## Background
A naval research laboratory surveys the seabed and trains its own vehicle crews. It needs a flat autonomous underwater vehicle, with a stand for shore work. Its vehicles group will build two a year and maintain them. Trainees must be able to see batteries and wiring, and spot a leak, while the vehicle is sealed.

## Goals
- Survey for 18 hours at 3 knots on one charge, and reach 4 knots.
- Hold depth and trim at zero speed.
- Work in the sea down to 300 m.
- Float level, and slightly light at every depth.
- Surface by itself if main power or the computers fail, yet release nothing ashore or on deck.
- Let a person outside stop the drives without a computer.
- Charge without opening any dry space.

## Constraints
- At most 5.2 m long, 1.7 m wide and 1.0 m high over antennas and guards, without the stand.
- At most 1,750 kg dry.
- Lifted by a four-leg sling on 25 mm shackle pins, with legs at 60 degrees or steeper. Two legs may have to carry everything, with water still on board.
- At least 1.0 m of free height under the vehicle on its stand. Dry spaces must be serviceable there.
- Use the group's battery modules: 48 V, 105 Ah, 42 kg, round, 400 mm in diameter and 346 mm long.
- Carry a forward sonar receiver of 486 x 110 x 100 mm, a scanning sonar with an all-round view, and two 170 mm transducers that look down.
- The builder is a metal and plastics workshop with a small electronics bench. It has no laminating room, and can make simple forming tools but no injection moulds.

---

**Energy first, because the modules set the hull**

I start with drag. A flat body 650 mm high, with its round sides 800 mm apart on centres, has a frontal area of 0.85 m². With an assumed drag coefficient of 0.265, drag at 4 knots is ½ × 1,025 × 2.06² × 0.85 × 0.265 = 490 N, or 245 N for each of two propellers. At 3 knots it falls to 276 N, which is 425 W of useful power. With a propeller efficiency of 43% and a motor at 85%, that takes 1.16 kW. Electronics and sensors add about 0.4 kW, so 18 hours need 28 kWh. Five modules hold 25.2 kWh and six hold 30.2 kWh. I take six.

Two modules abreast in one hull need a bore of 800 mm. With the wall in proportion, the hull is about 945 mm across, and antennas then break the 1.0 m height limit. Six in line need a rack of 2.24 m. With the electronics, a nose and a tail, one long hull passes 5.2 m. So I lay two hulls side by side, each with three modules, in a flooded fairing. The bay between them takes the transducers that look down, the inertial unit and the drop weight, and the hulls need only cable connectors for them.

**Clear hulls at 30 bar**

An aluminium hull would be thinner, but trainees would see its contents only through small ports. I choose cast acrylic tube, 520 mm outside with a 40 mm wall. The 440 mm bore leaves room for the 400 mm modules, their straps and the rack rings. At 300 m the hoop stress at the bore is 2 × 3.02 × 260² / (260² − 220²) = 21 MPa, about a fifth of acrylic's crushing strength.

Acrylic moves, however. The tube shrinks by about 1.2 mm in radius, and by an estimated 1.9 mm with creep. A tight metal plug would load the cemented ends, and a gap of 1.2 mm would leave nothing for creep, so the spigots are 2.5 mm smaller in radius than the bore. Three dowels in radial slots centre each joint while it shrinks. Before creep, 2.5 − 1.2 = 1.3 mm of the gap is still open at 300 m, and the sea could push an O-ring in the bore into it. So two 5.3 mm O-rings seal the face, one inside the other. Their grooves leave 36,200 mm² of it under the tube's wall, which bears 3.02 × π/4 × 499² / 36,200 = 16 MPa. Sixteen M8 bolts go into tapped aluminium half rings. Closures and bulkheads are anodised aluminium. A fore closure is 50 mm thick through its spigot, and as a plain plate it bears 1.24 × 3.02 × (220/50)² = 72 MPa before its ports are counted.

Five pairs of routed aluminium saddles and bridges hold the hulls on 10 mm rubber liners squeezed by 2.5 mm. Bare metal seats would lose their grip as the hull shrinks.

**Lifting a vehicle full of water**

I take 1,500 kg for the vehicle and 750 kg of water that has not drained. With half on each of two legs at 60 degrees, a lug sees 1,125 × 9.81 / sin 60° = 12.7 kN. I rate it at 13.3 kN. Each 20 mm stainless lug stands in a mortise through an aluminium rail of 120 x 25 mm. The mortise takes the cross pull and two M10 bolts in double shear take the rest. The rail's worst section bears about 170 MPa if I treat it as simply supported between two frames. Twelve belly slots of 280 x 70 mm let the water out.

**Driving, steering and hovering**

A propeller of 232 mm at 1,000 rpm gives about 285 N for 13 N m at 4 knots. A frameless motor rated at 14 N m drives it directly, so there is no gearbox to seal or wear. The stator is bonded into an aluminium can that the sea cools. The sea pushes the 25 mm shaft inward with 1.5 kN, and thrust adds up to 0.35 kN. Two 7205 angular contact bearings carry the shaft, and the front one takes both. A face seal meets the sea first, with oil and a pressure-rated lip seal behind it.

Steering by the propellers alone is tempting. But at 4 knots each has only 40 N in hand, which makes 80 N × 0.4 m = 32 N m of yaw without losing speed. Four rudders of 180 N, about 2 m behind the middle, make 1,440 N m. I fit rudders, and two stern planes of the same pieces. The force acts about 0.1 m behind the stock, so a flap asks 18 N m. Its actuator is rated at 24 N m.

Fins do nothing in a hover. One upright thruster ahead and a pair astern give 190 N each. To stay level about the lugs' middle, the stern pair may give only 190 × 1.15 / 1.56 = 140 N, so 330 N can be used. If I trim the vehicle 25 kg light, holding it down takes 245 N.

**Getting home, and not dropping steel on anyone's foot**

A compressed-air ballast tank would need a bottle, valves and piping that work at 30 bar. A steel block of 40 kg on a holding magnet is simpler, and gives 35 kg of lift in water. The 2 kN magnet holds five times its weight. An emergency battery with a timer feeds the release, so neither main power nor a computer is needed. A pressure switch keeps the coil's circuit open above 3 m of depth, and two red discs lock the weight in transit. A magnetic main switch under the nose skin cuts both converters and both contactors.

**Making two a year**

With no laminating room, the fairing is 6 mm ABS. Nose and tail are vacuum-formed, and the panels are rolled hot. Clear acrylic panes sit flush in the deck, sides, nose and tail. Their edges are laser-cut or routed to a 0.2 mm glue line. Plates are laser-cut or routed, bars sawn and drilled in jigs, and round parts turned. Odd curved pieces such as the tail's laps, cleats, flaps and propellers are sintered in nylon, which needs no tool. A propeller blade's root bears about 10 MPa at 350 N, against some 45 MPa that sintered nylon stands once; its fatigue in the fins' wake is to be tested, and a thicker root is the remedy. Acrylic hull parts are annealed after machining, and each section again after cementing. Batteries, sensors, actuators, thruster motors, connectors and seals are bought.

**Wiring and order of work**

Each tray of electronics is screwed to a closure and plugs itself into a socket on the bulkhead or the battery rack as the closure goes home. The 5 mm gap between the connector halves lets the hull shorten. Wet leads leave through M16 bulkhead connectors. Leads to the deck have loops, so the deck can rise 500 mm before it is unplugged.

Saddles and keel bars come first, then bay units, foam, hulls, bridges and lift rails. The belly and weights follow, and the vehicle goes onto its stand. Closures, drives, tails, nose platform, lower shells, guard and deck go on there. Service runs the same way backwards. To open a fore end, the deck, lower nose and nose platform must come off. That is slow, and it is the price of a smooth nose full of sensors.

**Check against the brief**

- 18 h at 3 knots: to be tested. The two hulls together have 7% in hand, but they don't share power. With the sonar array on it, the port one would feed up to 9.5 A at 24 V, and need (0.58 + 0.23) × 18 = 14.6 kWh of its 15.1 kWh before fins and converter losses. The 30 W left wouldn't cover those, so the junction box gives the array's 35 W to the starboard hull. The port one then feeds 8.1 A and needs (0.58 + 0.19) × 18 = 13.9 kWh, which leaves about 65 W. If its converter loses a tenth of the 260 W that it may then take in, or 26 W, each of its three fins may draw 13 W all the time.
- 4 knots: 285 N against 245 N per propeller; to be tested.
- Hover: 330 N against 245 N; met on paper, control to be tested.
- 300 m: not shown yet. Stresses are met on paper: the tubes bear a fifth of their crushing strength, and a port's edge may double the fore closure's 72 MPa to 144 MPa, against a 240 MPa yield. Buckling is open. At a modulus of 2,800 MPa, a long tube without rings buckles at 2,800 / (4 × 0.84) × (40 / 240)³ = 3.9 MPa, and creep may bring that to 3.9 × 1.2 / 1.9 = 2.5 MPa, under the sea's 3.02 MPa. Either the rings inside keep the tube round in spite of their gap, which has to be worked out, or its stiffeners must grow. Then it is to be proof-tested. Shrink and creep leave 2.5 − 1.9 = 0.6 mm of the spigot gap. The rings of the racks and trays have only 2 mm round them, of which 2 − 1.9 = 0.1 mm is left. The creep is an estimate, and more of it would press the acrylic onto these rings and then onto the spigots, so I would limit time at full depth until it is measured.
- Level and light: the hulls lose about 10 litres at 300 m, so 25 kg of lift becomes 15 kg, and creep on a long deep dive may bring the loss to 10 × 1.9 / 1.2 = 16 litres. If the sea also squeezes the 180 litres of foam by 2%, which I assume, 4 more litres go and 5 kg is left. Six trim weights of up to 11 kg are sawn to suit; to be tested in a tank and at depth.
- Surfacing: 35 kg of lift; to be tested. It relies on the emergency battery, so a low one forbids a dive, and it will rely on the latch named below too.
- No release ashore or on deck: met while the discs are on, missed once they are off. The switch still blocks the coil then, but only the magnet resists a jolt. A latch that only water pressure opens must hold the weight too. Its catch, piston and spring have to be worked out, and it must be tested for jamming.
- Outside stop: met on paper, as the switch opens the converters' enable inputs and the contactors' coil circuits with no computer between. That a magnet reaches it through 10 mm of skin and gap is to be tested; if not, the mast must be taller.
- View inside: met for the modules and the trays' wiring in both hulls. Spotting a small leak by eye is to be tested with a cup of water. It collects along the bottom of a hull, 400 mm out from the middle, and the belly is opaque but for its flood slots. These reach 380 mm out and lie 59 mm lower, so an eye below sees that line from atan(20 / 59) = 19° off upright, and past the stand's rail up to atan(100 / 126) = 38°. A probe at each end of a hull reports it.
- Closed charging: met, through two belly sockets. At 20 A, 315 Ah per hull takes about 16 hours.
- Size: 4,676 x 1,502 x 876 mm over shelf, fenders, whip and guards, against 5,200 x 1,700 x 1,000 mm; met.
- Dry mass: about 1,500 kg, against 1,750 kg; met on paper, to be weighed.
- Lift: missed. The 26 mm eyes take the pins, but the rail has a factor of only 1.4 on a 240 MPa yield, and the usual proof lift at twice the load would bend it. The lugs must move over the frames, and the screws and the bridges' thin crowns there be worked out, before it is proof-lifted.
- Stand: 1,064 mm between its lower and upper cross tubes, against 1,000 mm; met. Service there: met for trays and drives, but slow; missed for the batteries, as their hull must first be lifted out of its frames and split. The racks must slide out aft instead, with a fixing and plug that come free from there.
- Modules and sensors: all fit, and the views down and ahead are open. The all-round view is missed in small sectors astern, where the modem's dome, other deck units and the lugs mask the scanning sonar. Does the laboratory accept that, or should the head stand higher, at more drag, which uses up energy in hand for the 18 hours?
- Workshop: met for tools, as nothing needs laminating or an injection mould. The nylon pieces must be ordered from a sintering shop, unless the workshop has a machine.

One more doubt is heat. By conduction alone, a 60 W computer 190 mm from its closure needs 60 × 0.19 / (138 × 0.0015) = 55 K along its tray. The interface unit's 25 W goes the same way and adds 23 K. Air in the hull must carry part of it, and that needs a test; if it carries too little, the tray must be thicker.

What comes next:

1. Work out and draw the drop weight's latch, the lugs over the frames, and the racks that slide out aft with their fixing and plug; the model below has none of these yet.
2. Hold its release until all of them are in, the tubes' buckling is settled, and the laboratory has answered on the sonar's view.

design.py (build123d, millimetres) builds the pieces and their assembly, and ends with product, the parts list, where each made piece names the folder of its shop programs. Its other words: bodies: what moves as one, the first standing still; joins: how the copies of a body hold; joints: a tree, each at 0 in the pose drawn; cables: drawn only; order: each copy with the way it comes from, and how far; show: about six seconds of the product at work; yearly: how many are made in a year; spec: the ratings, loads, sizes and flows of such a product; drives: what moves each axis; balances: it walks, flies, swims or balances. Part 1 of 6:

FILE: design.py
"""Flatfish autonomous underwater vehicle on its stand. x points to port, y to the stern, z up."""

import math
from collections import namedtuple
from functools import cache

from build123d import *


# ---------------------------------------------------------------- holes and screws
PITCH = {3: 0.5, 4: 0.7, 5: 0.8, 6: 1, 8: 1.25, 10: 1.5, 12: 1.75, 16: 1.5}
CLEAR = {3: 3.4, 5: 5.5, 6: 6.6, 8: 9, 10: 11, 12: 13.5, 16: 16.5}
CAP_HEAD = {3: 5.5, 5: 8.5, 6: 10, 8: 13, 10: 16, 12: 18}
BUTTON_HEAD = {4: 7.6, 5: 9.5, 6: 10.5, 8: 14}
HEX_KEY = {3: 2.5, 5: 4, 6: 5, 8: 6, 10: 8, 12: 10}
WASHER_D = {4: (9, 4.3), 5: (10, 5.3), 6: (12, 6.4), 16: (30, 17), 20: (37, 21)}  # ISO 7089: outside and bore
WASHER_T = {4: 0.8, 5: 1, 6: 1.6, 16: 3, 20: 3}
SUNK_HEAD = 2.24  # ISO 10642, times the thread's size
UP, DOWN, FORE, AFT = (0, 0, 1), (0, 0, -1), (0, -1, 0), (0, 1, 0)
ON_BASE = (Align.CENTER, Align.CENTER, Align.MIN)
HANGING = (Align.CENTER, Align.CENTER, Align.MAX)

Bore = namedtuple("Bore", "at along d depth kind sink", defaults=("plain", 0))


def clearance(spots, along, m, wall, sunk=False):
    """Through holes for screws of size m."""
    return [Bore(at, along, CLEAR[m], wall, "plain", SUNK_HEAD * m * sunk) for at in spots]


def tapped(spots, along, m, length, through=False):
    """Threads of size m; blind ones are drilled three pitches deeper."""
    return [Bore(at, along, m, length, "through" if through else "blind") for at in spots]


def polar(r, angle, z):
    return (r * math.cos(math.radians(angle)), r * math.sin(math.radians(angle)), z)


def bolt_circle(pcd, count, z, first=0):
    return [polar(pcd / 2, first + 360 * k / count, z) for k in range(count)]


def corners(x, y, z, centre=(0, 0)):
    return [(centre[0] + i * x, centre[1] + j * y, z) for j in (-1, 1) for i in (-1, 1)]


def radial(angles, r, z, d, depth, kind="plain", sink=0):
    """Holes that run inward from radius r, square to the z axis."""
    return [Bore(polar(r, a, z), polar(-1, a, 0), d, depth, kind, sink) for a in angles]


# ---------------------------------------------------------------- fairing
AXIS_Z = 1500  # height of the hulls' axes on the stand
BODY_R, HULL_X, SKIN = 325, 400, 6
INNER_R = BODY_R - SKIN
NOSE_R = BODY_R + HULL_X  # also the y of the nose's centre
TAIL_Y, TAIL_LEN = 3320, 1010
CONE_END_R, CONE_CROWN = 55, 18  # the tail cones' last radius, and how far their profile bulges
WEDGE_X, WEDGE_LEN, WEDGE_EDGE_R, WEDGE_STEP = 390, 755, 25, 0.5  # the tail between the cones
CREASE_R = 8  # between the cones and the wedge
BOND = 0.2  # glue line between shells, and round windows and tubes
TAIL_POST_D, TAIL_POSTS = 25, ((215, 125), (170, 600))  # they carry the upper tail: x, and y from its front edge
TAIL_SPARE = (0.3, 0.15)  # a tail's wall forms so much thicker, inward and outward
TAIL_SKIN = SKIN + TAIL_SPARE[0]
PANEL_Y = (NOSE_R + BOND / 2, TAIL_Y - BOND / 2)
PANEL_LEN = PANEL_Y[1] - PANEL_Y[0]
ROUTED_R = 6  # corners that the router leaves
DECK_WINDOW_X, DECK_WINDOW_Y = 340, (505, 690, 3230)  # y: tip of the arc, front corners, rear edge
NOSE_WINDOW_X, NOSE_WINDOW_FORE, NOSE_WINDOW_AFT = 338, (98, 175), (312, 440)  # y: middle, corners
SIDE_WINDOW_ANGLES, SIDE_WINDOW_LEN = (15, 66), 2495  # from the top
TAIL_WINDOW = [(80, 110), (265, 110), (155, 620), (48, 620)]  # from the cone's axis and its front edge
SEAM_ANGLE, BOW_SEAM_ANGLE = 5, 3  # the seam screws stand so far above the seam
SEAM_Y = [1180 + 460 * k for k in range(5)]
NOSE_BEARING, BOW_BEARING = 67, 18  # the seam screws round the nose, from straight ahead
BOW_SEAM_HOLE = 9  # with play, so that the skin carries none of the sonars
CLEAT_W, CLEAT_T, CLEAT_H, CLEAT_FOOT = 40, 17, 90, (26, 10)
INSERT_D, INSERT_LEN = 7, 10
LAP_W, LAP_T, LAP_ANGLE = 34, 3, 86  # straps behind the cemented seams
WINDOW_LAP_W, WINDOW_LAP_Y = 22, (760, 3200)
# Lower nose and lower tail are screwed to laps in the ends of the lower panel, and come off while the vehicle is on its stand
END_LAP_W, END_LAP_T, FLAT_LAP_LEN, BELLY_LAP_X, WEDGE_LAP_X = 80, 15, 300, 235, 155
LAP_SCREW_X, LAP_SCREW_Y, CONE_SCREW_ANGLES = (-110, 0, 110), 20, (12, 34, 56, 78)  # the angles count from the bottom
CHIN_BEARING, CHIN_SCREW_ANGLES = 88, (15, 45, 75)  # from straight ahead, and from the seam
COVER_GAP, CONE_CLEAT_Y, CONE_CLEAT_SCREW = 1, (70, 820), 25  # the upper tail is split at both rudders; y from its front edge
DECK_SCREW_X = 170
FENDER_H, FENDER_T, FENDER_EDGE_R = 34, 26, 12
BOW_FENDER_BEARING, BOW_FENDER_END = 21, 1215
STERN_FENDER_Y = (2560, 3295)
FENDER_CLEAR, FENDER_BUTT = 0.1, 0.2  # the fenders butt where the lower nose comes off

# ---------------------------------------------------------------- pressure hulls
# Cast acrylic tube, faced flat and square within 0.1 at both ends. Tubes, flanges and stiffeners are annealed after machining, and each
# section again after cementing.
# At 300 m it bears 21 MPa in compression, a fifth of what crushes it, and shrinks by 1.2 in radius, or 1.9 with creep. Its ends are free
# to shrink with it, so the cemented butts stay in compression. The rings inside only keep it round: between them it buckles at 16 MPa.
HULL_OD, HULL_WALL, SPIGOT_GAP = 520, 40, 2.5
HULL_ID = HULL_OD - 2 * HULL_WALL
HULL_Y = (830, 1440, 1470, 3245)  # the sealing faces, from the front
FLANGE_OD, FLANGE_T, FLANGE_SEAT = 572, 45, 25
FLANGE_PCD, FLANGE_BOLTS, FLANGE_SOCKET = 546, 16, HULL_OD + 2 * BOND
BACKING_ID, BACKING_T, BACKING_GAP, NUT_RING_T = HULL_OD + 4, 5, 1, 12
FLANGE_BOLT_HOLE, FLANGE_LEAD, FLANGE_LEAD_ANGLE = 11, 6, 20  # the lead-in guides the spigot
HULL_PIN, HULL_PIN_ANGLES, HULL_PIN_OUT, HULL_PIN_SLOT = (6, 24), (22.5, 157.5, 270), 10, (11, 6.2, 12)  # slot: length, width, depth
HULL_PIN_GRIP, HULL_PIN_LEAD = 0.02, 0.5  # the dowels' press fit in the metal, and the chamfer round their slots in the acrylic
FORE_TUBE_LEN = HULL_Y[1] - HULL_Y[0] - 2 * FLANGE_SEAT
MAIN_TUBE_LEN = HULL_Y[3] - HULL_Y[2] - 2 * FLANGE_SEAT
STIFFENER_OD, STIFFENER_T = 536, 20
STIFFENER_Y = (1210, 1745, 1895, 2165, 2315, 2585, 2735)
FORE_CLOSURE_T, AFT_CLOSURE_T, SPIGOT_LEN, SPIGOT_D = 25, 35, 25, HULL_ID - 2 * SPIGOT_GAP  # under 130 MPa at 300 m
BULKHEAD_T, BULKHEAD_BORE = HULL_Y[2] - HULL_Y[1], 360
CORD, GROOVE_W = 5.3, 7  # the hulls' O-rings; both lie in the face, as the sea could push one in the bore into the spigot's gap
FACE_RING_ID, INNER_RING_ID, FACE_GROOVE_DEPTH = 487, 462, 4.3  # squeezed 19%
LEAD_IN = 1
CONNECTOR_THREAD, CONNECTOR_STUB, CONNECTOR_HEX, CONNECTOR_H = 16, 18, 24, 34  # M16 x 1.5 bulkhead connectors
BACK_SHELL = (14, 55)  # the rubber in which a charging socket's lead is moulded: diameter and reach
SENSOR_CONNECTORS = [(x, -20, FORE_CLOSURE_T) for x in (-120, -60, 0, 60, 120)]
FORE_CONNECTORS = [*SENSOR_CONNECTORS, *[(side * 90, 55, FORE_CLOSURE_T) for side in (-1, 1)]]
SWITCH_PORT, SATELLITE_PORT = (6, 5), (5, 6)  # of the upper two; starboard, port. The port hull's satellite port is blanked
AFT_CONNECTORS = [*[polar(175, a, AFT_CLOSURE_T) for a in range(-20, 201, 44)], polar(192, 270, AFT_CLOSURE_T)]
FIN_PORTS, THRUSTER_PORT, BAY_PORT = ((5, 0, 2), (2, 4, 5)), (4, 1), (1, 0)  # which of them serves what; pairs: starboard, port
RADIO_PORT, CHARGING_PORT, BOW_THRUSTER_PORT = 3, 6, 2  # the last is in the starboard fore closure
VENT_AT = (0, 130, FORE_CLOSURE_T)
ANODE_D, ANODE_T, FORE_ANODE, AFT_ANODE = 50, 12, (0, -150, FORE_CLOSURE_T), polar(195, 305, AFT_CLOSURE_T)
KEEL_ANODE_Y, BOOM_ANODE_Y = 960, 3700
BONDING_BAR, BONDING_ANGLE = (20, 86, 8), 112.5  # from the bulkhead's rim to each half of its nut ring
BONDING_SPAN = BULKHEAD_T / 2 + FLANGE_T + NUT_RING_T / 2

# ---------------------------------------------------------------- frames
FRAME_Y, FRAME_T = (1060, 1600, 2020, 2440, 2860), 30
LINER_T, LINER_W, LINER_SQUEEZE, LINER_ANGLE, FRAME_SIDE_GAP = 10, 20, 2.5, 176, 0.5  # 40 Shore A; 0.5 of squeeze is left when cold at 300 m
SEAT_R, RING_R, BEAM_Z = HULL_OD / 2 + LINER_T - LINER_SQUEEZE, 318, 260
CLAMP_OFFSET, CLAMP_LEDGE, CLAMP_H = 299, 283, 40  # clamp screws, from a hull's axis
CLAMP_X = [s * HULL_X + t * CLAMP_OFFSET for s in (-1, 1) for t in (-1, 1)]
FRAME_CORNER_R = 7
RAIL_W, RAIL_T, RAIL_Z, RAIL_SCREW_X = 120, 25, 288, 30  # the beams under the lugs
RAIL_NOTCH = (-75, 100)  # in a bridge, from a hull's axis; it also passes two window laps
RAIL_Y = (FRAME_Y[0] - 25, FRAME_Y[-1] + 25)
# A lug stands in a mortise right through its rail. The mortise's cheeks take the cross pull of the sling, whose legs rise at 60 degrees or
# more, and two bolts in double shear take the rest.
LUG_Y, LUG_T, LUG_BASE, LUG_H, LUG_TOP_R = (1390, 2615), 20, 87, 112, 24
LUG_EYE_Z, LUG_EYE_W, LUG_EYE_R, LUG_EDGE_R = 54, 40, 13, 3  # takes a 25 mm shackle pin
LUG_SLOT = (LUG_T + 2, 82, SKIN / 2)  # width, length and corner radius in the deck, which grows aft in the sun
LUG_MORTISE, LUG_SCREW, LUG_SCREW_HOLE = (LUG_T + 0.2, 94), 28, 10.2
KEEL_X, KEEL_W, KEEL_H, KEEL_Y = 140, 30, 40, (245, 3245)
KEEL_TOP = KEEL_H - BEAM_Z
# A web on each keel bar carries the nose from the first two frames; the sonar array sags 1.2
WEB_T, WEB_H, WEB_RIDGE, WEB_TIP, WEB_PLAY, WEB_CORNER_R = 10, 96, 136, 20, 2, 5  # its height: in the saddles, between them, and at the tip
WEB_Y, WEB_SCREW_Y = (110, 1200, 1677), (300, 520, 730, 920, 1030, 1620, 1660)  # y: tip, ridge, rear end
WEB_HOLE_D, WEB_HOLE_Z, WEB_HOLE_Y = 70, 85, [230 + 140 * k for k in range(4)]  # they lighten it, and pass cables
BELLY_STRAP, SKIN_SCREW_X = (2 * HULL_X, 40, 6), (90, 220, 370)
SKIN_SLIP_HOLE = 14  # behind the first frame the skin slides under its straps as it warms and cools
FLOOD_SLOT, FLOOD_X, FLOOD_Y = (280, 70), 345, (890, 1330, 1810, 2230, 2650, 3080)  # with the hatches 0.3 m2: the fairing empties in 5 s
PLATE_T = 8
BAY_Y, BAY_SIZE, BAY_SCREW_Y = (1210, 1810, 2230), (310, 260), 110
BAY_FOOT, BAY_FOOT_T, BAY_FOOT_SCREW, BAY_UNIT_W, BAY_CAN_D, HANGER_PCD = 200, 12, 86, 140, 160, 120
BAY_UNIT_H = (440, 250, 330)  # inertial unit, emergency battery, payload
TRANSDUCER_D, RELEASE_D, RELEASE_H = 170, 150, 35
WEIGHT_SIZE, WEIGHT_PINS, WEIGHT_PIN_IN, WEIGHT_PIN_PLAY = (220, 340, 70), [(-60, -115), (60, 115)], 12, 3  # it hangs clear of both keel webs, so it falls freely
TRANSIT_DISC, DEPTH_SWITCH = (50, 5), (36, 55)  # diameter and length
TRIM_SIZE, TRIM_Y, TRIM_SCREW_Y = (70, 310, BODY_R - BEAM_Z), (1330, 2230, 2650), 50  # sawn to length in the trimming tank
HATCH_PLAY = 12  # round the weights, where they pass the belly
SOCKET_X, SOCKET_Z, HAND_HOLE, HAND_HOLE_Y = 50, -290, 170, 2740  # the charging sockets in the last saddle
LANES = (-72, -42, 18, 48)  # where cables run under the bridges
CLIPPED = ((LANES[0], *LANES[2:]), LANES[3:], LANES[:2], (LANES[0], *LANES[2:]), LANES)  # the lanes that each bridge has a clip in
CLIP_D, CLIP_W, CLIP_T, CLIP_BEND, CLIP_HOLE, CLIP_SCREW, CLIP_END = 8, 10, 1.2, 1, 4.4, 12, 17
CLIP_LEGS = 2 * CLIP_T + 0.2
PLATFORM_Z = -100
PLATFORM = [(190, 70), (560, 420), (560, 730)]  # the port half of its outline
PLATFORM_POST_Y, POST_D = (260, 580), 25
POST_LEN = PLATFORM_Z - PLATE_T - KEEL_TOP
NOSE_FOAM_SIZE, NOSE_FOAM_AT = (220, 224, 320), (450, 562)
BOW_FOAM_SIZE, BOW_FOAM_AT = (180, 150, 300), (390, 370)
FOAM_W, FOAM_H, FOAM_Y, FOAM_LEN = 220, 450, (1465, 2650, 3150), (220, 360, 520)  # between the hulls
FOAM_PLATE, FOAM_SCREW_Y = (BAY_SIZE[0], 220), 70
TAIL_FOAM_SIZE, TAIL_FOAM_Y = (440, 180), 3775

# ---------------------------------------------------------------- inside the hulls
BATTERY_D, BATTERY_LEN, BATTERY_DUCT, BATTERY_PAD, BATTERIES = 400, 346, 70, 2, 3
RACK_OD, RACK_ID, RACK_T, RACK_PCD, RACK_EDGE_R = HULL_ID - 4, 344, 20, 390, 4
RACK_Y, RACK_PITCH = HULL_Y[2] + SPIGOT_LEN, BATTERY_LEN + 2 * BATTERY_PAD + RACK_T
RACK_LEN = BATTERIES * RACK_PITCH + RACK_T
STRAP_W, STRAP_T, STRAP_ANGLES = 60, 10, (45, 135, 225, 315)
TRAY_W, TRAY_LEN, TRAY_T, TRAY_H, TRAY_BEND_R, TRAY_Z = 300, 555, 5, 48, 6, -104
TRAY_SCREW_X, TRAY_SCREW_Z = 80, -32
TRAY_Y = (HULL_Y[0] + SPIGOT_LEN, HULL_Y[3] - SPIGOT_LEN)  # each stands on a closure, and comes out with it
TRAY_RING_ID, TRAY_RING_Y, LEDGE_H, LEDGE_SCREW_X = 396, -315, 25, 115
Unit = namedtuple("Unit", "size at feet")  # a bought case on a tray, with its tapped feet
COMPUTER = Unit((150, 260, 275), (0, -190), corners(50, 95, 0))
INTERFACE = Unit((200, 150, 145), (0, -410), corners(70, 50, 0))
SERVO_DRIVE = Unit((160, 110, 55), (0, -120), [(-60, 0, 0), (60, 0, 0)])
CONTACTOR = Unit((70, 60, 70), (-90, -255), [(-22, 0, 0), (22, 0, 0)])
FUSE = Unit((110, 60, 45), (60, -255), [(-40, 0, 0), (40, 0, 0)])
THRUSTER_FUSE = Unit((40, 80, 35), (-120, -130), [(0, -25, 0), (0, 25, 0)])
CONVERTER = Unit((120, 170, 200), (-75, -430), [(0, -60, 0), (0, 60, 0)])
PRECHARGE = Unit((80, 32, 35), (-5, -200), [(-25, 0, 0), (25, 0, 0)])
DIODE = Unit((40, 80, 35), (120, -130), [(0, -25, 0), (0, 25, 0)])
BUS_HUB = Unit((270, 36, 60), (0, -40), [(-115, 0, 0), (115, 0, 0)])
SENSOR_HUB = Unit((270, 30, 50), (0, -38), [(-115, 0, 0), (115, 0, 0)])
CHARGER = Unit((60, 50, 35), (108, -495), [(-20, 0, 0), (20, 0, 0)])  # on the starboard aft tray only
# A tray plugs itself in as its closure goes home; the gap between the halves is what the hull may shorten by
DRAWER_SOCKET, DRAWER_NOSE, DRAWER_GAP, DRAWER_PLAY, DRAWER_LEAD, DRAWER_SCREW_X = (130, 80, 30), (90, 50, 25), 5, 0.5, 4, 55
DRAWER_FUNNEL = 3  # round the socket's mouth: it lifts the plug of a sagging tray
SOCKET_BAR, SOCKET_BAR_SCREW = (404, 90, 5), (192, 32)
SOCKET_BAR_Y = (HULL_Y[1] - SPIGOT_LEN, RACK_Y + RACK_LEN)  # on the bulkhead, and on the last rack ring
PLUG_SIZE, PLUG_FEET = (130, 30, 150), [(-45, 0, 0), (45, 0, 0)]
PLUG_SETBACK = SOCKET_BAR[2] + DRAWER_SOCKET[2] + DRAWER_GAP + PLUG_SIZE[1] / 2
FORE_PLUG, AFT_PLUG = [Unit(PLUG_SIZE, (0, PLUG_SETBACK - abs(bar - tray)), PLUG_FEET) for bar, tray in zip(SOCKET_BAR_Y, TRAY_Y)]
FORE_UNITS, AFT_UNITS = (COMPUTER, INTERFACE, SENSOR_HUB, FORE_PLUG), (SERVO_DRIVE, CONTACTOR, FUSE, THRUSTER_FUSE, CONVERTER, PRECHARGE, DIODE, BUS_HUB, AFT_PLUG)
BOARD_SIZE, BOARD_AT, BOARD_HOLE, BOARD_SPACER = (100, 70, 1.6), (75, -420), (45, 30), 8
PROBE_SIZE, PROBE_Z = (24, 12, 8), -208  # the leak probes, low on each closure
BOARD_PLUGS = {"supply": (-28, -27), "stop": (-14, -27), "bus": (2, -27), "drive": (28, -27), "coil": (-30, 27), "precharge": (-11, 27), "release": (8, 27), "leak": (28, 27)}

# ---------------------------------------------------------------- propulsion; z runs aft from the rear closure
DRIVE_Y = HULL_Y[3] + AFT_CLOSURE_T
CAN_D, CAN_SPIGOT, CAN_LEN, CAN_NOSE_D, CAN_NOSE_END = 184, 20, 122, 70, 137
CAN_FLANGE_D, CAN_FLANGE_T, CAN_PCD, CAN_SCREWS = 244, 15, 222, 8
CAN_CORD, CAN_GROOVE_W, CAN_GROOVE_DEPTH = 3.5, 4.8, 2.8  # squeezed 20%
CAN_RING_ID, CAN_GROOVE_AT, CAN_FACE_RING_ID = 178, -10, 198
STATOR_D, STATOR_BORE, STACK_Z, END_TURNS, ROTOR_BORE, AIR_GAP, ROTOR_OVER = 150, 116, (20, 60), 7.5, 98, 0.6, 2
BEARING_D, BEARING_OD, BEARING_W, BEARING_SPLIT = 25, 52, 15, 33.6  # 7205
BEARING_Z, BEARING_SHIM = (-15, 72), (51.8, 42, 1)  # the shim is picked to leave 0.02 to 0.05 of end play
LIP_SEAL_OD, LIP_SEAL_W, LIP_SEAL_Z, LIP_SEAL_WALL = 35, 7, 92, 4  # it goes in from the sea side, and the sea presses it against this wall with 1.4 kN
OIL_PORT_Z, OIL_PORT_ANGLES, OIL_PLUG_LEN = 108, (45, 225), 10  # oil fills the room between the two seals; the lower plug shows water in it
FACE_SEAL_OD, FACE_SEAT_W, FACE_SEAL_LEN, RUBBER_GRIP = 45, 8, 26, 0.08  # bellows and cup grip by more as sold
SEAL_WASHER, SEAL_WASHER_Z = (35, 25.1, 1), CAN_NOSE_END + FACE_SEAL_LEN  # washer and circlip take the seal's spring
CIRCLIP_T, CIRCLIP_RIM, CIRCLIP_LUG, CIRCLIP_GAP, CIRCLIP_GROOVE, CIRCLIP_SLOT = 1.2, 3, 4.4, 4.2, 23.9, 1.3  # DIN 471
SHIELD_T, SHIELD_PCD, SHIELD_LEAD_AT, SHIELD_LEAD_D, SHIELD_DRAIN_AT, SHIELD_DRAIN_D = 12, 166, 60, 20, -69, 8
HUB_BORE, HUB_FLANGE_D, HUB_FLANGE_T, SHAFT_COLLAR_D = 30, 104, 4, 33
HUB_Z = (STACK_Z[0] - ROTOR_OVER, STACK_Z[1] + ROTOR_OVER + HUB_FLANGE_T)
MOTOR_KEY, MOTOR_KEY_DEPTH = (32, 8, 7), 4
MOTOR_SHAFT_END, COUPLING_D, COUPLING_LEN, COUPLING_PIN, COUPLING_PIN_AT, COUPLING_CHAMFER = 254, 45, 90, (8, 40), 24, 0.5
SHAFT_Y = DRIVE_Y + MOTOR_SHAFT_END + 2
BOOM_W, BOOM_WALL, BOOM_FLANGE_T, BOOM_PCD, BOOM_SPIGOT = 100, 8, 15, 156, (83, 4)
BOOM_Y = (DRIVE_Y + CAN_LEN + BOOM_FLANGE_T, 4220)
BOOM_VENT_D, BOOM_VENT_Y = 10, (3440, 4140)  # the sea floods the boom, and cools the face seal
BOOM_SEAT_D, TAIL_PLUG, TAIL_NECK_D, TAIL_CAP_D, TAIL_SPIGOT_D, TAIL_BORE = 86, 40, 90, 72, 56, 30
TAIL_BEARING_Y = (BOOM_Y[1] - TAIL_PLUG, 4434)
TAIL_BUSH = (25, 28, 21.5, 35, 1.5)  # as fitted: bore, outside, length, flange, its thickness
BUSH_PLAY = 0.15  # of the bushes that run in water
TAIL_CAP_GAP = 6  # the hull shortens by 2.5 at depth, with creep
SHROUD_OD, SHROUD_ID, SHROUD_COLLAR, SHROUD_Z, SHROUD_STRUT = 256, 236, 30, (16, 86), (9, 26, 12)  # strut: thickness, root, tip
SHROUD_Y = TAIL_BEARING_Y[1] - SHROUD_COLLAR
PROPELLER_Y, PROPELLER_D, PROPELLER_PITCH, PROPELLER_HUB = 4440, 232, 300, (70, 50, 55)  # at 4 knots and 1000 rpm: 285 N for 13 N m; the drag asks 245 N
PROPELLER_BLADE = [(18, 42, 11), (50, 62, 8), (82, 82, 7), (118, 95, 5)]  # radius, chord, thickness
PROPELLER_BORE, PROPELLER_KEY, PROPELLER_KEY_DEPTH = 20, (45, 6, 6), 3.5
SHAFT_BAR, SHAFT_JOURNAL, SHAFT_THREAD, SHAFT_THREAD_LEN = 26, 45, 16, 27
SHAFT_LEN = PROPELLER_Y + PROPELLER_HUB[2] - 1 + SHAFT_THREAD_LEN - SHAFT_Y

# ---------------------------------------------------------------- fins; x runs aft from the stock, y out from the shaft
STOCK_Y, FIN_T, FIN_TIP, FIN_LEAD, FIN_EDGE_R, FIN_CORNER_R = 3990, 30, 330, -550, 10, 50
FIN_ROOT_END, FIN_KNEE, FIN_SLIT, FIN_ARM_UNDER, FIN_ARM_END = -55, 142, -20, 295, 80
FIN_WINDOW = (-400, 145, 200, 80)  # inside the tail cone: x, y, length, height
FIN_SLOT = 4  # play in the tail's slots
FLAP_ROOT, FLAP_CHORD, FLAP_TRAIL_T = (174, 128, 140), 285, 6  # root: at the stock, aft, where it levels out
FLAP_CLIP_AT, FLAP_CLIP_ANGLE = 225, 25  # the root's trailing corner is cut back, so rudder and plane pass each other at full angle
FLAP_TOP = FIN_ARM_UNDER - 1.5
STOCK_D, STOCK_ENDS, STOCK_FLATS, STOCK_PIN, STOCK_PIN_AT, STOCK_CHAMFER = 16, (130, 326), 12, (6, 30), (205, 265), 0.5
FIN_BUSH = (16, 18, 17, 24, 1)
ANGLE_W, ANGLE_T, ANGLE_X, ANGLE_SCREWS = 35, 5, (-500, -100), (-470, -300, -130)
ANGLE_FOOT_SCREW, ANGLE_LEG_SCREW = 36, 22
ACTUATOR_D, ACTUATOR_H, ACTUATOR_FOOT, ACTUATOR_FOOT_T, ACTUATOR_SCREW, ACTUATOR_OUT = 76, 79, 96, 8, 37, (28, 21)
GUARD_Y, GUARD_R, GUARD_ROD, GUARD_GAP, GUARD_BEND_R = 4570, 170, 8, 30, 16
GUARD_KNEE, GUARD_SHOULDER, GUARD_NOSE = 255, 4300, 3740
TIE_SIZE, TIE_X = (20, 72, 5), (-200, -70)
GUARD_TOP = FIN_TIP + TIE_SIZE[2] + GUARD_ROD / 2
LINK_Z, LINK_LEN, LINK_GAP, LINK_SLEEVE = 65, 250, 2, (13.5, 2.6, 60)  # each cage has half of each link; sleeve: pipe, wall, length

# ---------------------------------------------------------------- upright thrusters
TUNNEL_OD, TUNNEL_WALL, BOW_TUNNEL_Y = 220, 8, 850
STERN_TUNNEL_X, STERN_TUNNEL_Y = 118, 3560
TUNNEL_ID = TUNNEL_OD - 2 * TUNNEL_WALL
SPIDER_Z, SPIDER_H, SPIDER_WALL, SPIDER_ANGLES, SPIDER_PCD = -110, 30, 12, (90, 210, 330), 50
POD_D, POD_LEN, POD_SHAFT, POD_PIN = 76, 130, (12, 45), (5, 40)
THRUSTER_D, THRUSTER_PITCH, THRUSTER_HUB = 198, 130, (56, 48, 40)  # 190 N for 4.1 N m at 1400 rpm
THRUSTER_BLADE = [(16, 36, 8), (45, 52, 6), (72, 64, 5), (101, 70, 4)]
TUNNEL_CABLE_Z, GROMMET, GROMMET_LIP = -150, (26, 23, 10), 4  # the plug passes the hole; the grommet is split

# ---------------------------------------------------------------- sensors and deck fittings
ARRAY_SIZE, ARRAY_FEET, ARRAY_TOP, ARRAY_EDGE_R = (486, 110, 100), (120, 90), (100, 70), 4
SHELF_R, SHELF_T, SHELF_CENTRE, SHELF_BACK = 150, 10, 48, 100
PROJECTOR_R, PROJECTOR_H, PROJECTOR_FEET = 124, 100, (50, -40)
PROJECTOR_BACK = [(118, 8), (72, 2), (60, -12)]
POD_AT, CAMERA_POD_D, CAMERA_D, CAMERA_PLAY, CAMERA_LEN, LENS_D = (235, 45, -145), 74, 48, 0.6, 90, 26
SONAR_Y, SONAR_D, SONAR_Z, SONAR_RING, SONAR_CAP = 310, 84, (110, 345), (104, 24), (86, 32)
SONAR_HOLE, SONAR_CROWN = 108, (50, 5)
MAST_W, MAST_T, MAST_H, MAST_FOOT, MAST_TOP, MAST_BEND_R = 130, 6, 400, 90, 70, 8
COLLAR_D, COLLAR_T, COLLAR_Z = 112, 35, 265
COLLAR_BACK, COLLAR_LUG, COLLAR_SLIT, COLLAR_SCREW, COLLAR_FEET = (80, 62), (80, 32), 2, 69, 26
MAST_Y = SONAR_Y + COLLAR_BACK[1]
VESSEL_AT, VESSEL_OD, VESSEL_WALL, VESSEL_LEN, VESSEL_CAP, VESSEL_PLUG = (215, 345), 120, 5, 340, 12, 10
VESSEL_VENT = 10  # the vessel floods, and only the beads lift
BEAD_D, BEAD_RING, BEAD_LAYERS, BEAD_RISE = 26, 9, 14, 22.4
JUNCTION_AT, JUNCTION_Z, JUNCTION_D, JUNCTION_H, JUNCTION_NECK, JUNCTION_BORE = (215, 708), 190, 180, 70, (132, 15), 100
JUNCTION_FLOOR, JUNCTION_LID_T, JUNCTION_PCD, JUNCTION_FEET = 20, 10, 116, [polar(78, a, 0) for a in (225, 315)]
JUNCTION_RING_ID, GLAND_H = 94, 6
DISC_Y, DISC_D, DISC_H, DISC_MOUTH, DISC_SHOULDER, DISC_RIM_R = 1145, 200, 40, 100, 24, 12
DOME_Y, DOME_D, DOME_H, DOME_R = 1370, 140, 165, 55
CAGE_Y, CAGE_R, CAGE_H, CAGE_ROD, CAGE_BASE_T, CAGE_RING = 1730, 70, 135, 6, 3, (14, 5)
BLADE_Y, BLADE_CHORD, BLADE_T, BLADE_H, BLADE_SWEEP = 2095, 315, 50, 135, 14
BEACON_Y, BEACON_D, BEACON_H, BEACON_GLASS, BEACON_RIM = 2390, 72, 58, 52, 9
WHIP_Y, WHIP_FOOT, WHIP_H = 2645, (86, 18), 208
SWITCH_Y = 42  # the main switch stands on the mast, and a magnet works it through the skin
STEM_LEN, RADOME_WALL = 30, 4  # every deck unit has an M16 x 1.5 stem with a socket in its end
ELBOW_D, ELBOW_GRIP, ELBOW_DROP, ELBOW_ARM = 24, 9, 12, (14, 30)  # the angled plug on it
SLACK_X, SLACK_W = 280, 56  # a loop in each of their leads lets the deck rise 500 before it is unplugged
RADOME_SCREWS = {DISC_Y: (55, 0), DOME_Y: (60, 0), BLADE_Y: (0, 45)}
RADOME_DRAINS, RADOME_DRAIN_D, RADOME_VENT_D = (DISC_Y + 44, DOME_Y + 50, BLADE_Y + 24), 6, 3

# ---------------------------------------------------------------- stand
STAND_TUBE, STAND_WALL, STAND_X, STAND_PAD = 50, 4, 275, 5
STAND_BASE_Y, STAND_POST_Y = (760, 3150), (860, 2950)
STAND_TOP = AXIS_Z - BODY_R - BELLY_STRAP[2] - STAND_PAD
STAND_RAIL_LEN = STAND_POST_Y[1] - STAND_POST_Y[0] + STAND_TUBE


# ================================================================ shared features
def bore(holes):
    """Cuts a table of holes into the part in hand."""
    for hole in holes:
        with Locations(Plane(hole.at, z_dir=-Vector(hole.along)).offset(1)):
            Cylinder(hole.d / 2, hole.depth + (1 if hole.kind == "blind" else 1.5), align=HANGING, mode=Mode.SUBTRACT)
        with Locations(Plane(hole.at, z_dir=hole.along)):
            if hole.sink:
                Cone(hole.sink / 2, 0, hole.sink / 2, align=ON_BASE, mode=Mode.SUBTRACT)
            if hole.kind == "blind":
                core, deep = (hole.d - PITCH[hole.d]) / 2, hole.depth + 3 * PITCH[hole.d]
                Cylinder(core, deep, align=ON_BASE, mode=Mode.SUBTRACT)
                with Locations((0, 0, deep)):
                    Cone(core, 0, 0.6 * core, align=ON_BASE, mode=Mode.SUBTRACT)


def half_section(points):
    """The section of a round piece, from (diameter, z) pairs."""
    with BuildSketch(Plane.XZ) as section:
        with BuildLine():
            Polyline(*[(d / 2, z) for d, z in points], close=True)
        make_face()
    return section.sketch


def annulus(outer, inner, z=0):
    with BuildSketch(Plane.XY.offset(z)) as ring:
        Circle(outer / 2)
        Circle(inner / 2, mode=Mode.SUBTRACT)
    return ring.sketch


def fold_corner(section, outside, inside, radius, thickness):
    """Rounds a corner of the folded section in hand."""
    for corner, r in ((outside, radius + thickness), (inside, radius)):
        fillet([v for v in section.vertices() if math.dist((v.X, v.Y), corner) < 0.01], r)


def mirrored_outline(half):
    """A closed list of points from the half that lies toward +x."""
    return [*half, *[(-x, y) for x, y in reversed(half)]]


def sector(outer, inner, angles, centre=HULL_X):
    """Part of the side's round in the XZ plane; the angles rise from the seam."""
    with BuildSketch(Plane.XZ) as section:
        with BuildLine():
            rims = [CenterArc((centre, 0), r, angles[0], angles[1] - angles[0]) for r in (outer, inner)]
            Line(rims[0] @ 0, rims[1] @ 0)
            Line(rims[0] @ 1, rims[1] @ 1)
        make_face()
    return section.sketch


# ================================================================ fairing: origins lie on the seam's plane
NOSE_AXIS = Axis((0, NOSE_R, 0), DOWN)


@cache
def nose_form(inset):
    """The upper half of the nose, so far inside its outer face. Its tip lies at the origin."""
    with BuildPart() as nose:
        with BuildSketch(Plane.XZ.offset(-NOSE_R)):
            SlotCenterToCenter(2 * HULL_X, 2 * (BODY_R - inset))
            Rectangle(NOSE_R + 1, BODY_R + 1, align=(Align.MIN, Align.MIN), mode=Mode.INTERSECT)
        revolve(axis=NOSE_AXIS, revolution_arc=180)
    return nose.part


def cone_slope(s):
    return (CONE_END_R - BODY_R + 4 * CONE_CROWN * (1 - 2 * s / TAIL_LEN)) / TAIL_LEN


def cone_radius(s, inset=0):
    """A tail cone's radius at s behind its front edge."""
    t = s / TAIL_LEN
    return BODY_R + (CONE_END_R - BODY_R) * t + 4 * CONE_CROWN * t * (1 - t) - inset * math.hypot(1, cone_slope(s))


WEDGE_SLOPE = math.degrees(math.atan2(BODY_R - WEDGE_STEP, WEDGE_LEN) - math.asin(WEDGE_EDGE_R / math.hypot(BODY_R - WEDGE_STEP, WEDGE_LEN)))


def wedge_height(s, inset=0):
    return BODY_R - WEDGE_STEP - s * math.tan(math.radians(WEDGE_SLOPE)) - inset / math.cos(math.radians(WEDGE_SLOPE))


@cache
def tail_form(inset, past=2):
    """Both tail cones and the wedge between them, so far inside the outer face, running past both ends."""
    stations = [-past + (TAIL_LEN + 2 * past) * k / 6 for k in range(7)]
    with BuildPart() as tail:
        for side in (-1, 1):
            with BuildSketch(Plane.YZ.offset(side * HULL_X)):
                with BuildLine():
                    back = Spline(*[(s, -cone_radius(s, inset)) for s in stations])
                    Polyline(back @ 0, (stations[0], 0), (stations[-1], 0), back @ 1)
                make_face()
            revolve(axis=Axis((side * HULL_X, 0, 0), AFT))
        with BuildSketch(Plane.YZ):
            with BuildLine():
                edge = CenterArc((WEDGE_LEN, 0), WEDGE_EDGE_R - inset, WEDGE_SLOPE - 90, 180 - 2 * WEDGE_SLOPE)
                Polyline(edge @ 1, (-past, wedge_height(-past, inset)), (-past, -wedge_height(-past, inset)), edge @ 0)
            make_face()
        extrude(amount=WEDGE_X, both=True)
        fillet([edge for edge in tail.edges().filter_by(GeomType.BSPLINE) if abs(edge.center().X) < HULL_X - 5], CREASE_R + inset)
    return tail.part


SHELL_RIM = Plane.XY.offset(BOND / 2)


@cache
def nose_shell():
    with BuildPart() as shell:
        add(nose_form(0))
        add(nose_form(SKIN), mode=Mode.SUBTRACT)
        split(bisect_by=SHELL_RIM)
    return shell.part


@cache
def tail_shell(*holes):
    with BuildPart() as shell:
        add(tail_form(0, 1))
        add(tail_form(TAIL_SKIN), mode=Mode.SUBTRACT)
        bore(holes)
        Box(2 * NOSE_R + 10, TAIL_LEN, BODY_R + 10, align=(Align.CENTER, Align.MIN, Align.MIN), mode=Mode.INTERSECT)
        split(bisect_by=SHELL_RIM)
    return shell.part


def deck_window_plan(gap=0):
    tip, shoulder, end = DECK_WINDOW_Y
    with BuildSketch() as plan:
        with BuildLine():
            front = ThreePointArc((-DECK_WINDOW_X + gap, shoulder), (0, tip + gap), (DECK_WINDOW_X - gap, shoulder))
            Polyline(front @ 1, (DECK_WINDOW_X - gap, end - gap), (-DECK_WINDOW_X + gap, end - gap), front @ 0)
        make_face()
        fillet(plan.vertices().group_by(Axis.Y)[0], ROUTED_R)
    return plan.sketch


def nose_window_plan(gap=0):
    x = NOSE_WINDOW_X - gap
    with BuildSketch() as plan:
        with BuildLine():
            front = ThreePointArc((-x, NOSE_WINDOW_FORE[1] + gap), (0, NOSE_WINDOW_FORE[0] + gap), (x, NOSE_WINDOW_FORE[1] + gap))
            rear = ThreePointArc((-x, NOSE_WINDOW_AFT[1] - gap), (0, NOSE_WINDOW_AFT[0] - gap), (x, NOSE_WINDOW_AFT[1] - gap))
            Line(front @ 0, rear @ 0)
            Line(front @ 1, rear @ 1)
        make_face()
        fillet(plan.vertices(), ROUTED_R)
        with Locations((0, SONAR_Y)):
            Circle(SONAR_HOLE / 2, mode=Mode.SUBTRACT if gap else Mode.ADD)
    return plan.sketch


def tail_window_plan(side, gap=0):
    with BuildSketch() as plan:
        with BuildLine():
            Polyline(*[(side * (HULL_X + x), y) for x, y in TAIL_WINDOW[::side]], close=True)
        make_face()
        fillet(plan.vertices(), 2 * ROUTED_R)
        if gap:
            offset(amount=-gap)
    return plan.sketch


FIN_SLOT_Y = (STOCK_Y - TAIL_Y + FIN_LEAD - TAIL_CAP_GAP, STOCK_Y - TAIL_Y + FIN_ARM_END + TAIL_CAP_GAP)
LOWER_SLOT_END, UPPER_SLOT_END = STOCK_Y - TAIL_Y + FLAP_CHORD + TAIL_CAP_GAP, TAIL_LEN + 2 * ROUTED_R  # so the shells pass the rudders
RIM_CUTTER_R, RIM_CUTTER_OUT = 40, 21
RIM_SLOT = [(HULL_X + cone_radius(s) + RIM_CUTTER_OUT, s) for s in (FIN_SLOT_Y[0] + 20, FIN_SLOT_Y[1] - 30)]


def tail_openings(slot_end):
    """Slots for the upright fins and their rudders, and the mouths of the stern tunnels."""
    with BuildSketch() as plan:
        with Locations(*[(side * HULL_X, (FIN_SLOT_Y[0] + slot_end) / 2) for side in (-1, 1)]):
            RectangleRounded(FIN_T + 2 * FIN_SLOT, slot_end - FIN_SLOT_Y[0], ROUTED_R)
        with Locations(*[(side * STERN_TUNNEL_X, STERN_TUNNEL_Y - TAIL_Y) for side in (-1, 1)]):
            Circle(TUNNEL_OD / 2 + BOND)
    return plan.sketch


def rim_slots():
    """The notches in a tail shell's rim that the level fins pass through."""
    with BuildSketch() as plan:
        for side in (-1, 1):
            SlotArc(Edge.make_line(*[(side * x, y) for x, y in RIM_SLOT]), 2 * RIM_CUTTER_R)
    return plan.sketch


def seam_hole(centre, bearing, rise=SEAM_ANGLE, d=CLEAR[6]):
    """A seam screw's hole, on the round about centre; bearing 0 looks ahead and 90 to port."""
    level = Vector(polar(1, bearing - 90, 0))
    out = level * math.cos(math.radians(rise)) + Vector(0, 0, math.sin(math.radians(rise)))
    return Bore(tuple(Vector(centre) + level * HULL_X + out * BODY_R), tuple(-out), d, SKIN)


def inserts_behind(holes, gap=0):
    """The holes for the inserts in a lap or cleat that lies behind these holes of a shell."""
    return [Bore(tuple(Vector(hole.at) + Vector(hole.along) * (hole.depth + gap)), hole.along, INSERT_D, END_LAP_T + 1) for hole in holes]


NOSE_SEAM_HOLES = [seam_hole((0, NOSE_R, 0), side * bearing, *sizes) for bearing, *sizes in ((NOSE_BEARING,), (BOW_BEARING, BOW_SEAM_ANGLE, BOW_SEAM_HOLE)) for side in (-1, 1)]
CHIN_HOLES = [seam_hole((0, NOSE_R, 0), side * CHIN_BEARING, angle) for side in (1, -1) for angle in CHIN_SCREW_ANGLES]
LOWER_NOSE_HOLES = CHIN_HOLES + clearance([(side * BELLY_LAP_X + x, NOSE_R - LAP_SCREW_Y, BODY_R) for side in (-1, 1) for x in LAP_SCREW_X], DOWN, 6, SKIN)
SIDE_SEAM_HOLES = [seam_hole((0, y, 0), bearing) for bearing in (-90, 90) for y in SEAM_Y]
SHELF_NOTCH, ARRAY_NOTCH = (SHELF_R + 1, SHELF_T + 1), (ARRAY_SIZE[0] / 2 + 2, ARRAY_SIZE[2] + 2)  # half width, height
LEAD_NOTCH = (16, 36)  # for the projector's cable, so that the cover lifts off it
CAMERA_HOLES = [Bore((side * POD_AT[0], POD_AT[1] + 10, -POD_AT[2]), AFT, CAMERA_D + 2, 55) for side in (-1, 1)]


def make_upper_nose():
    with BuildPart() as nose:
        add(nose_shell())
        extrude(deck_window_plan(), amount=BODY_R + 1, mode=Mode.SUBTRACT)
        extrude(nose_window_plan(), amount=BODY_R + 1, mode=Mode.SUBTRACT)
        for half_width, height in (SHELF_NOTCH, LEAD_NOTCH):
            Box(2 * half_width, 2 * SHELF_BACK, 2 * height, mode=Mode.SUBTRACT)
        bore(NOSE_SEAM_HOLES)
    return nose.part


def make_lower_nose():
    """Built rim down, as it is formed."""
    with BuildPart() as nose:
        add(nose_shell())
        Box(2 * ARRAY_NOTCH[0], 2 * ARRAY_SIZE[1], 2 * ARRAY_NOTCH[1], mode=Mode.SUBTRACT)  # notch for the sonar array
        bore(CAMERA_HOLES + LOWER_NOSE_HOLES)
    return nose.part


def panel_section():
    with BuildSketch(Plane.XZ.offset(-PANEL_Y[0])) as section:
        SlotCenterToCenter(2 * HULL_X, 2 * BODY_R)
        SlotCenterToCenter(2 * HULL_X, 2 * INNER_R, mode=Mode.SUBTRACT)
        Rectangle(2 * NOSE_R + 2, BODY_R + 1, align=(Align.CENTER, Align.MIN), mode=Mode.INTERSECT)
    return section.sketch


SIDE_WINDOW_RISE = (90 - SIDE_WINDOW_ANGLES[1], 90 - SIDE_WINDOW_ANGLES[0])


def make_upper_panel():
    with BuildPart() as panel:
        extrude(panel_section(), amount=-PANEL_LEN)
        extrude(deck_window_plan(), amount=BODY_R + 1, mode=Mode.SUBTRACT)
        opening = extrude(sector(BODY_R + 1, INNER_R - 1, SIDE_WINDOW_RISE), amount=NOSE_R + SIDE_WINDOW_LEN, dir=AFT, mode=Mode.SUBTRACT)
        mirror(opening, Plane.YZ, mode=Mode.SUBTRACT)
        with BuildSketch(), Locations(*[(side * HULL_X, y) for side in (-1, 1) for y in LUG_Y]):
            RectangleRounded(*LUG_SLOT)
        extrude(amount=BODY_R + 1, mode=Mode.SUBTRACT)
        bore(SIDE_SEAM_HOLES)
    return panel.part


BELLY_STRAP_HOLES = clearance([(side * x, 0, BELLY_STRAP[2]) for x in SKIN_SCREW_X for side in (-1, 1)], DOWN, 6, BELLY_STRAP[2], sunk=True)
SKIN_SCREW_HOLES = [Bore((hole.at[0], y, BODY_R), DOWN, CLEAR[6] if y == FRAME_Y[0] else SKIN_SLIP_HOLE, SKIN) for y in FRAME_Y for hole in BELLY_STRAP_HOLES]


def belly_openings():
    with BuildSketch() as plan:
        with Locations((0, BOW_TUNNEL_Y)):
            Circle(TUNNEL_OD / 2 + BOND)
        with Locations((0, BAY_Y[0]), (0, BAY_Y[2])):
            Circle(TRANSDUCER_D / 2 + 3)  # Doppler log and profiler
        with Locations((0, BAY_Y[1])):
            RectangleRounded(WEIGHT_SIZE[0] + HATCH_PLAY, WEIGHT_SIZE[1] + HATCH_PLAY, ROUTED_R)  # the drop weight's way out
        with Locations(*[(side * KEEL_X, y) for side in (-1, 1) for y in TRIM_Y]):
            RectangleRounded(TRIM_SIZE[0] + HATCH_PLAY, TRIM_SIZE[1] + HATCH_PLAY, ROUTED_R)
        with Locations((0, HAND_HOLE_Y)):
            RectangleRounded(HAND_HOLE, HAND_HOLE, 30)
        with Locations(*[(side * FLOOD_X, y) for side in (-1, 1) for y in FLOOD_Y]):
            SlotOverall(*FLOOD_SLOT, rotation=90)
    return plan.sketch


def make_lower_panel():
    """Built rim down, as it is rolled."""
    with BuildPart() as panel:
        extrude(panel_section(), amount=-PANEL_LEN)
        extrude(belly_openings(), amount=BODY_R + 1, mode=Mode.SUBTRACT)
        bore(SKIN_SCREW_HOLES)
    return panel.part


def make_belly_strap():
    """Holds the belly against a saddle; the vehicle stands on these."""
    return block(BELLY_STRAP, BELLY_STRAP_HOLES)


def make_nose_lap():
    """Behind a quarter round of the seam between upper nose and upper panel; about the hull's axis."""
    with BuildPart() as lap:
        extrude(sector(INNER_R - BOND, INNER_R - BOND - LAP_T, (45 - LAP_ANGLE / 2, 45 + LAP_ANGLE / 2), 0), amount=LAP_W / 2, both=True)
    return lap.part


BELLY_LAP_INSERTS = [Bore((x, -LAP_SCREW_Y, END_LAP_T), DOWN, INSERT_D, END_LAP_T) for x in LAP_SCREW_X]
CHIN_INSERTS = inserts_behind(CHIN_HOLES, BOND / 2)


def make_belly_lap():
    return block((FLAT_LAP_LEN, END_LAP_W, END_LAP_T), BELLY_LAP_INSERTS)

@cache
def make_starboard_chin_lap():
    """Behind a quarter round of the seam between lower nose and lower panel. Built with them, rim down."""
    outer = INNER_R - BOND / 2
    section = sector(outer, outer - END_LAP_T, (45 - LAP_ANGLE / 2, 45 + LAP_ANGLE / 2)).moved(Location((0, NOSE_R, 0)))
    with BuildPart() as lap:
        revolve(section, NOSE_AXIS, 2 * (90 - CHIN_BEARING))
        extrude(section, amount=END_LAP_W / 2, dir=AFT)
        bore(CHIN_INSERTS[:len(CHIN_SCREW_ANGLES)])
    return lap.part


def make_port_chin_lap():
    with BuildPart() as lap:
        add(mirror(make_starboard_chin_lap(), Plane.YZ, mode=Mode.PRIVATE))
    return lap.part


def make_window_lap():
    return block((WINDOW_LAP_W, WINDOW_LAP_Y[1] - WINDOW_LAP_Y[0], LAP_T))


WEDGE_NORMAL = Vector(UP).rotate(Axis.X, -WEDGE_SLOPE)
TAIL_WALL = SKIN + sum(TAIL_SPARE)


def wedge_holes(spots):
    """Screw holes square to the wedge; the spots lie on its inner face."""
    return clearance([tuple(Vector(x, s, wedge_height(s, TAIL_SKIN)) + WEDGE_NORMAL * TAIL_WALL) for x, s in spots], tuple(-WEDGE_NORMAL), 6, TAIL_WALL)


def cone_holes(s, angles, x=0):
    """Screw holes square to the cone whose axis lies at x; the angles run from its crown toward +x."""
    out = Vector(0, -cone_slope(s), 1).normalized()
    mouth = Vector(0, s, cone_radius(s, TAIL_SKIN)) + out * TAIL_WALL
    return [Bore(tuple(mouth.rotate(Axis.Y, a) + Vector(x, 0, 0)), tuple(-out.rotate(Axis.Y, a)), CLEAR[6], TAIL_WALL) for a in angles]


def in_both_cones(s, angles):
    """The angles run outboard."""
    return [hole for side in (-1, 1) for hole in cone_holes(s, [side * a for a in angles], side * HULL_X)]


def round_cone(s, length):
    """The angle that a length spans inside a cone."""
    return math.degrees(length / cone_radius(s, TAIL_SKIN))


def tail_lap_section(height):
    """Bent over the seam between panel and tail; height is that of the cone or of the wedge."""
    half, flat = END_LAP_W / 2, INNER_R - BOND / 2
    back = [(-half, flat), (-LAP_T, flat), *[(s, height(s, TAIL_SKIN)) for s in (0, half)]]
    with BuildSketch(Plane.YZ) as section:
        Polygon(*[(y, z - END_LAP_T) for y, z in back], *reversed(back), align=None)
    return section.sketch


CONE_LAP_INSERTS = inserts_behind(cone_holes(LAP_SCREW_Y, [angle - 45 + LAP_ANGLE / 2 for angle in CONE_SCREW_ANGLES]))
WEDGE_LAP_INSERTS = inserts_behind(wedge_holes([(x, LAP_SCREW_Y) for x in LAP_SCREW_X]))


def make_cone_lap():
    with BuildPart() as lap:
        revolve(tail_lap_section(cone_radius), Axis.Y, LAP_ANGLE)
        bore(CONE_LAP_INSERTS)
    return lap.part


def make_wedge_lap():
    with BuildPart() as lap:
        extrude(tail_lap_section(wedge_height), amount=FLAT_LAP_LEN / 2, both=True)
        bore(WEDGE_LAP_INSERTS)
    return lap.part


OFF_SEAM = {s: round_cone(s, CONE_CLEAT_SCREW) for s in CONE_CLEAT_Y}
CONE_CLEAT_INSERTS = {s: inserts_behind(cone_holes(s, (-off, off))) for s, off in OFF_SEAM.items()}


def cone_cleat(s):
    """Lies across a seam inside a tail cone, and is screwed to both shells; about the cone's axis."""
    arc = round_cone(s, CLEAT_H)
    back = [(y, cone_radius(y, TAIL_SKIN)) for y in (s - CLEAT_W / 2, s + CLEAT_W / 2)]
    with BuildPart() as part:
        with BuildSketch(Plane.YZ.rotated((0, -arc / 2, 0))):
            Polygon(*[(y, z - END_LAP_T) for y, z in back], *reversed(back), align=None)
        revolve(axis=Axis.Y, revolution_arc=arc)
        bore(CONE_CLEAT_INSERTS[s])
    return part.part


def make_front_tail_cleat():
    return cone_cleat(CONE_CLEAT_Y[0])


def make_rear_tail_cleat():
    return cone_cleat(CONE_CLEAT_Y[1])


TAIL_POST_ENDS = [wedge_height(y, TAIL_SKIN) for _, y in TAIL_POSTS]
TAIL_COVER_HOLES = wedge_holes([(side * x, y) for x, y in TAIL_POSTS for side in (-1, 1)])
TAIL_LAP_HOLES = in_both_cones(LAP_SCREW_Y, CONE_SCREW_ANGLES) + wedge_holes([(side * WEDGE_LAP_X + x, LAP_SCREW_Y) for side in (-1, 1) for x in LAP_SCREW_X])
RIM_HOLES = [hole for s, off in OFF_SEAM.items() for hole in in_both_cones(s, [90 - off])]
INBOARD_CROWN_HOLES, OUTBOARD_CROWN_HOLES = [in_both_cones(CONE_CLEAT_Y[0], [way * OFF_SEAM[CONE_CLEAT_Y[0]]]) for way in (-1, 1)]
LOWER_TAIL_HOLES, UPPER_TAIL_HOLES, QUARTER_HOLES = TAIL_COVER_HOLES + RIM_HOLES, TAIL_COVER_HOLES + INBOARD_CROWN_HOLES, RIM_HOLES + OUTBOARD_CROWN_HOLES


def quarter_holes(side):
    return [hole for hole in QUARTER_HOLES if side * hole.at[0] > 0]


@cache
def slotted_tail(slot_end, *holes):
    with BuildPart() as tail:
        add(tail_shell(*holes))
        extrude(tail_openings(slot_end), amount=BODY_R + 1, mode=Mode.SUBTRACT)
        extrude(rim_slots(), amount=FIN_T / 2 + FIN_SLOT, both=True, mode=Mode.SUBTRACT)
    return tail.part


def make_lower_tail():
    """Built rim down, as it is formed. With the guard off, it drops away over the lower rudders with its tunnels, posts and foam."""
    with BuildPart() as tail:
        add(slotted_tail(LOWER_SLOT_END, *TAIL_LAP_HOLES))
        bore(LOWER_TAIL_HOLES)
    return tail.part


def make_upper_tail():
    """The cover between the rudders. After the quarters, it lifts off forward over the deck; rudders and guard stay on."""
    with BuildPart() as tail:
        add(slotted_tail(UPPER_SLOT_END))
        Box(2 * HULL_X - COVER_GAP, 3 * TAIL_LEN, 3 * BODY_R, mode=Mode.INTERSECT)
        bore(UPPER_TAIL_HOLES)
    return tail.part
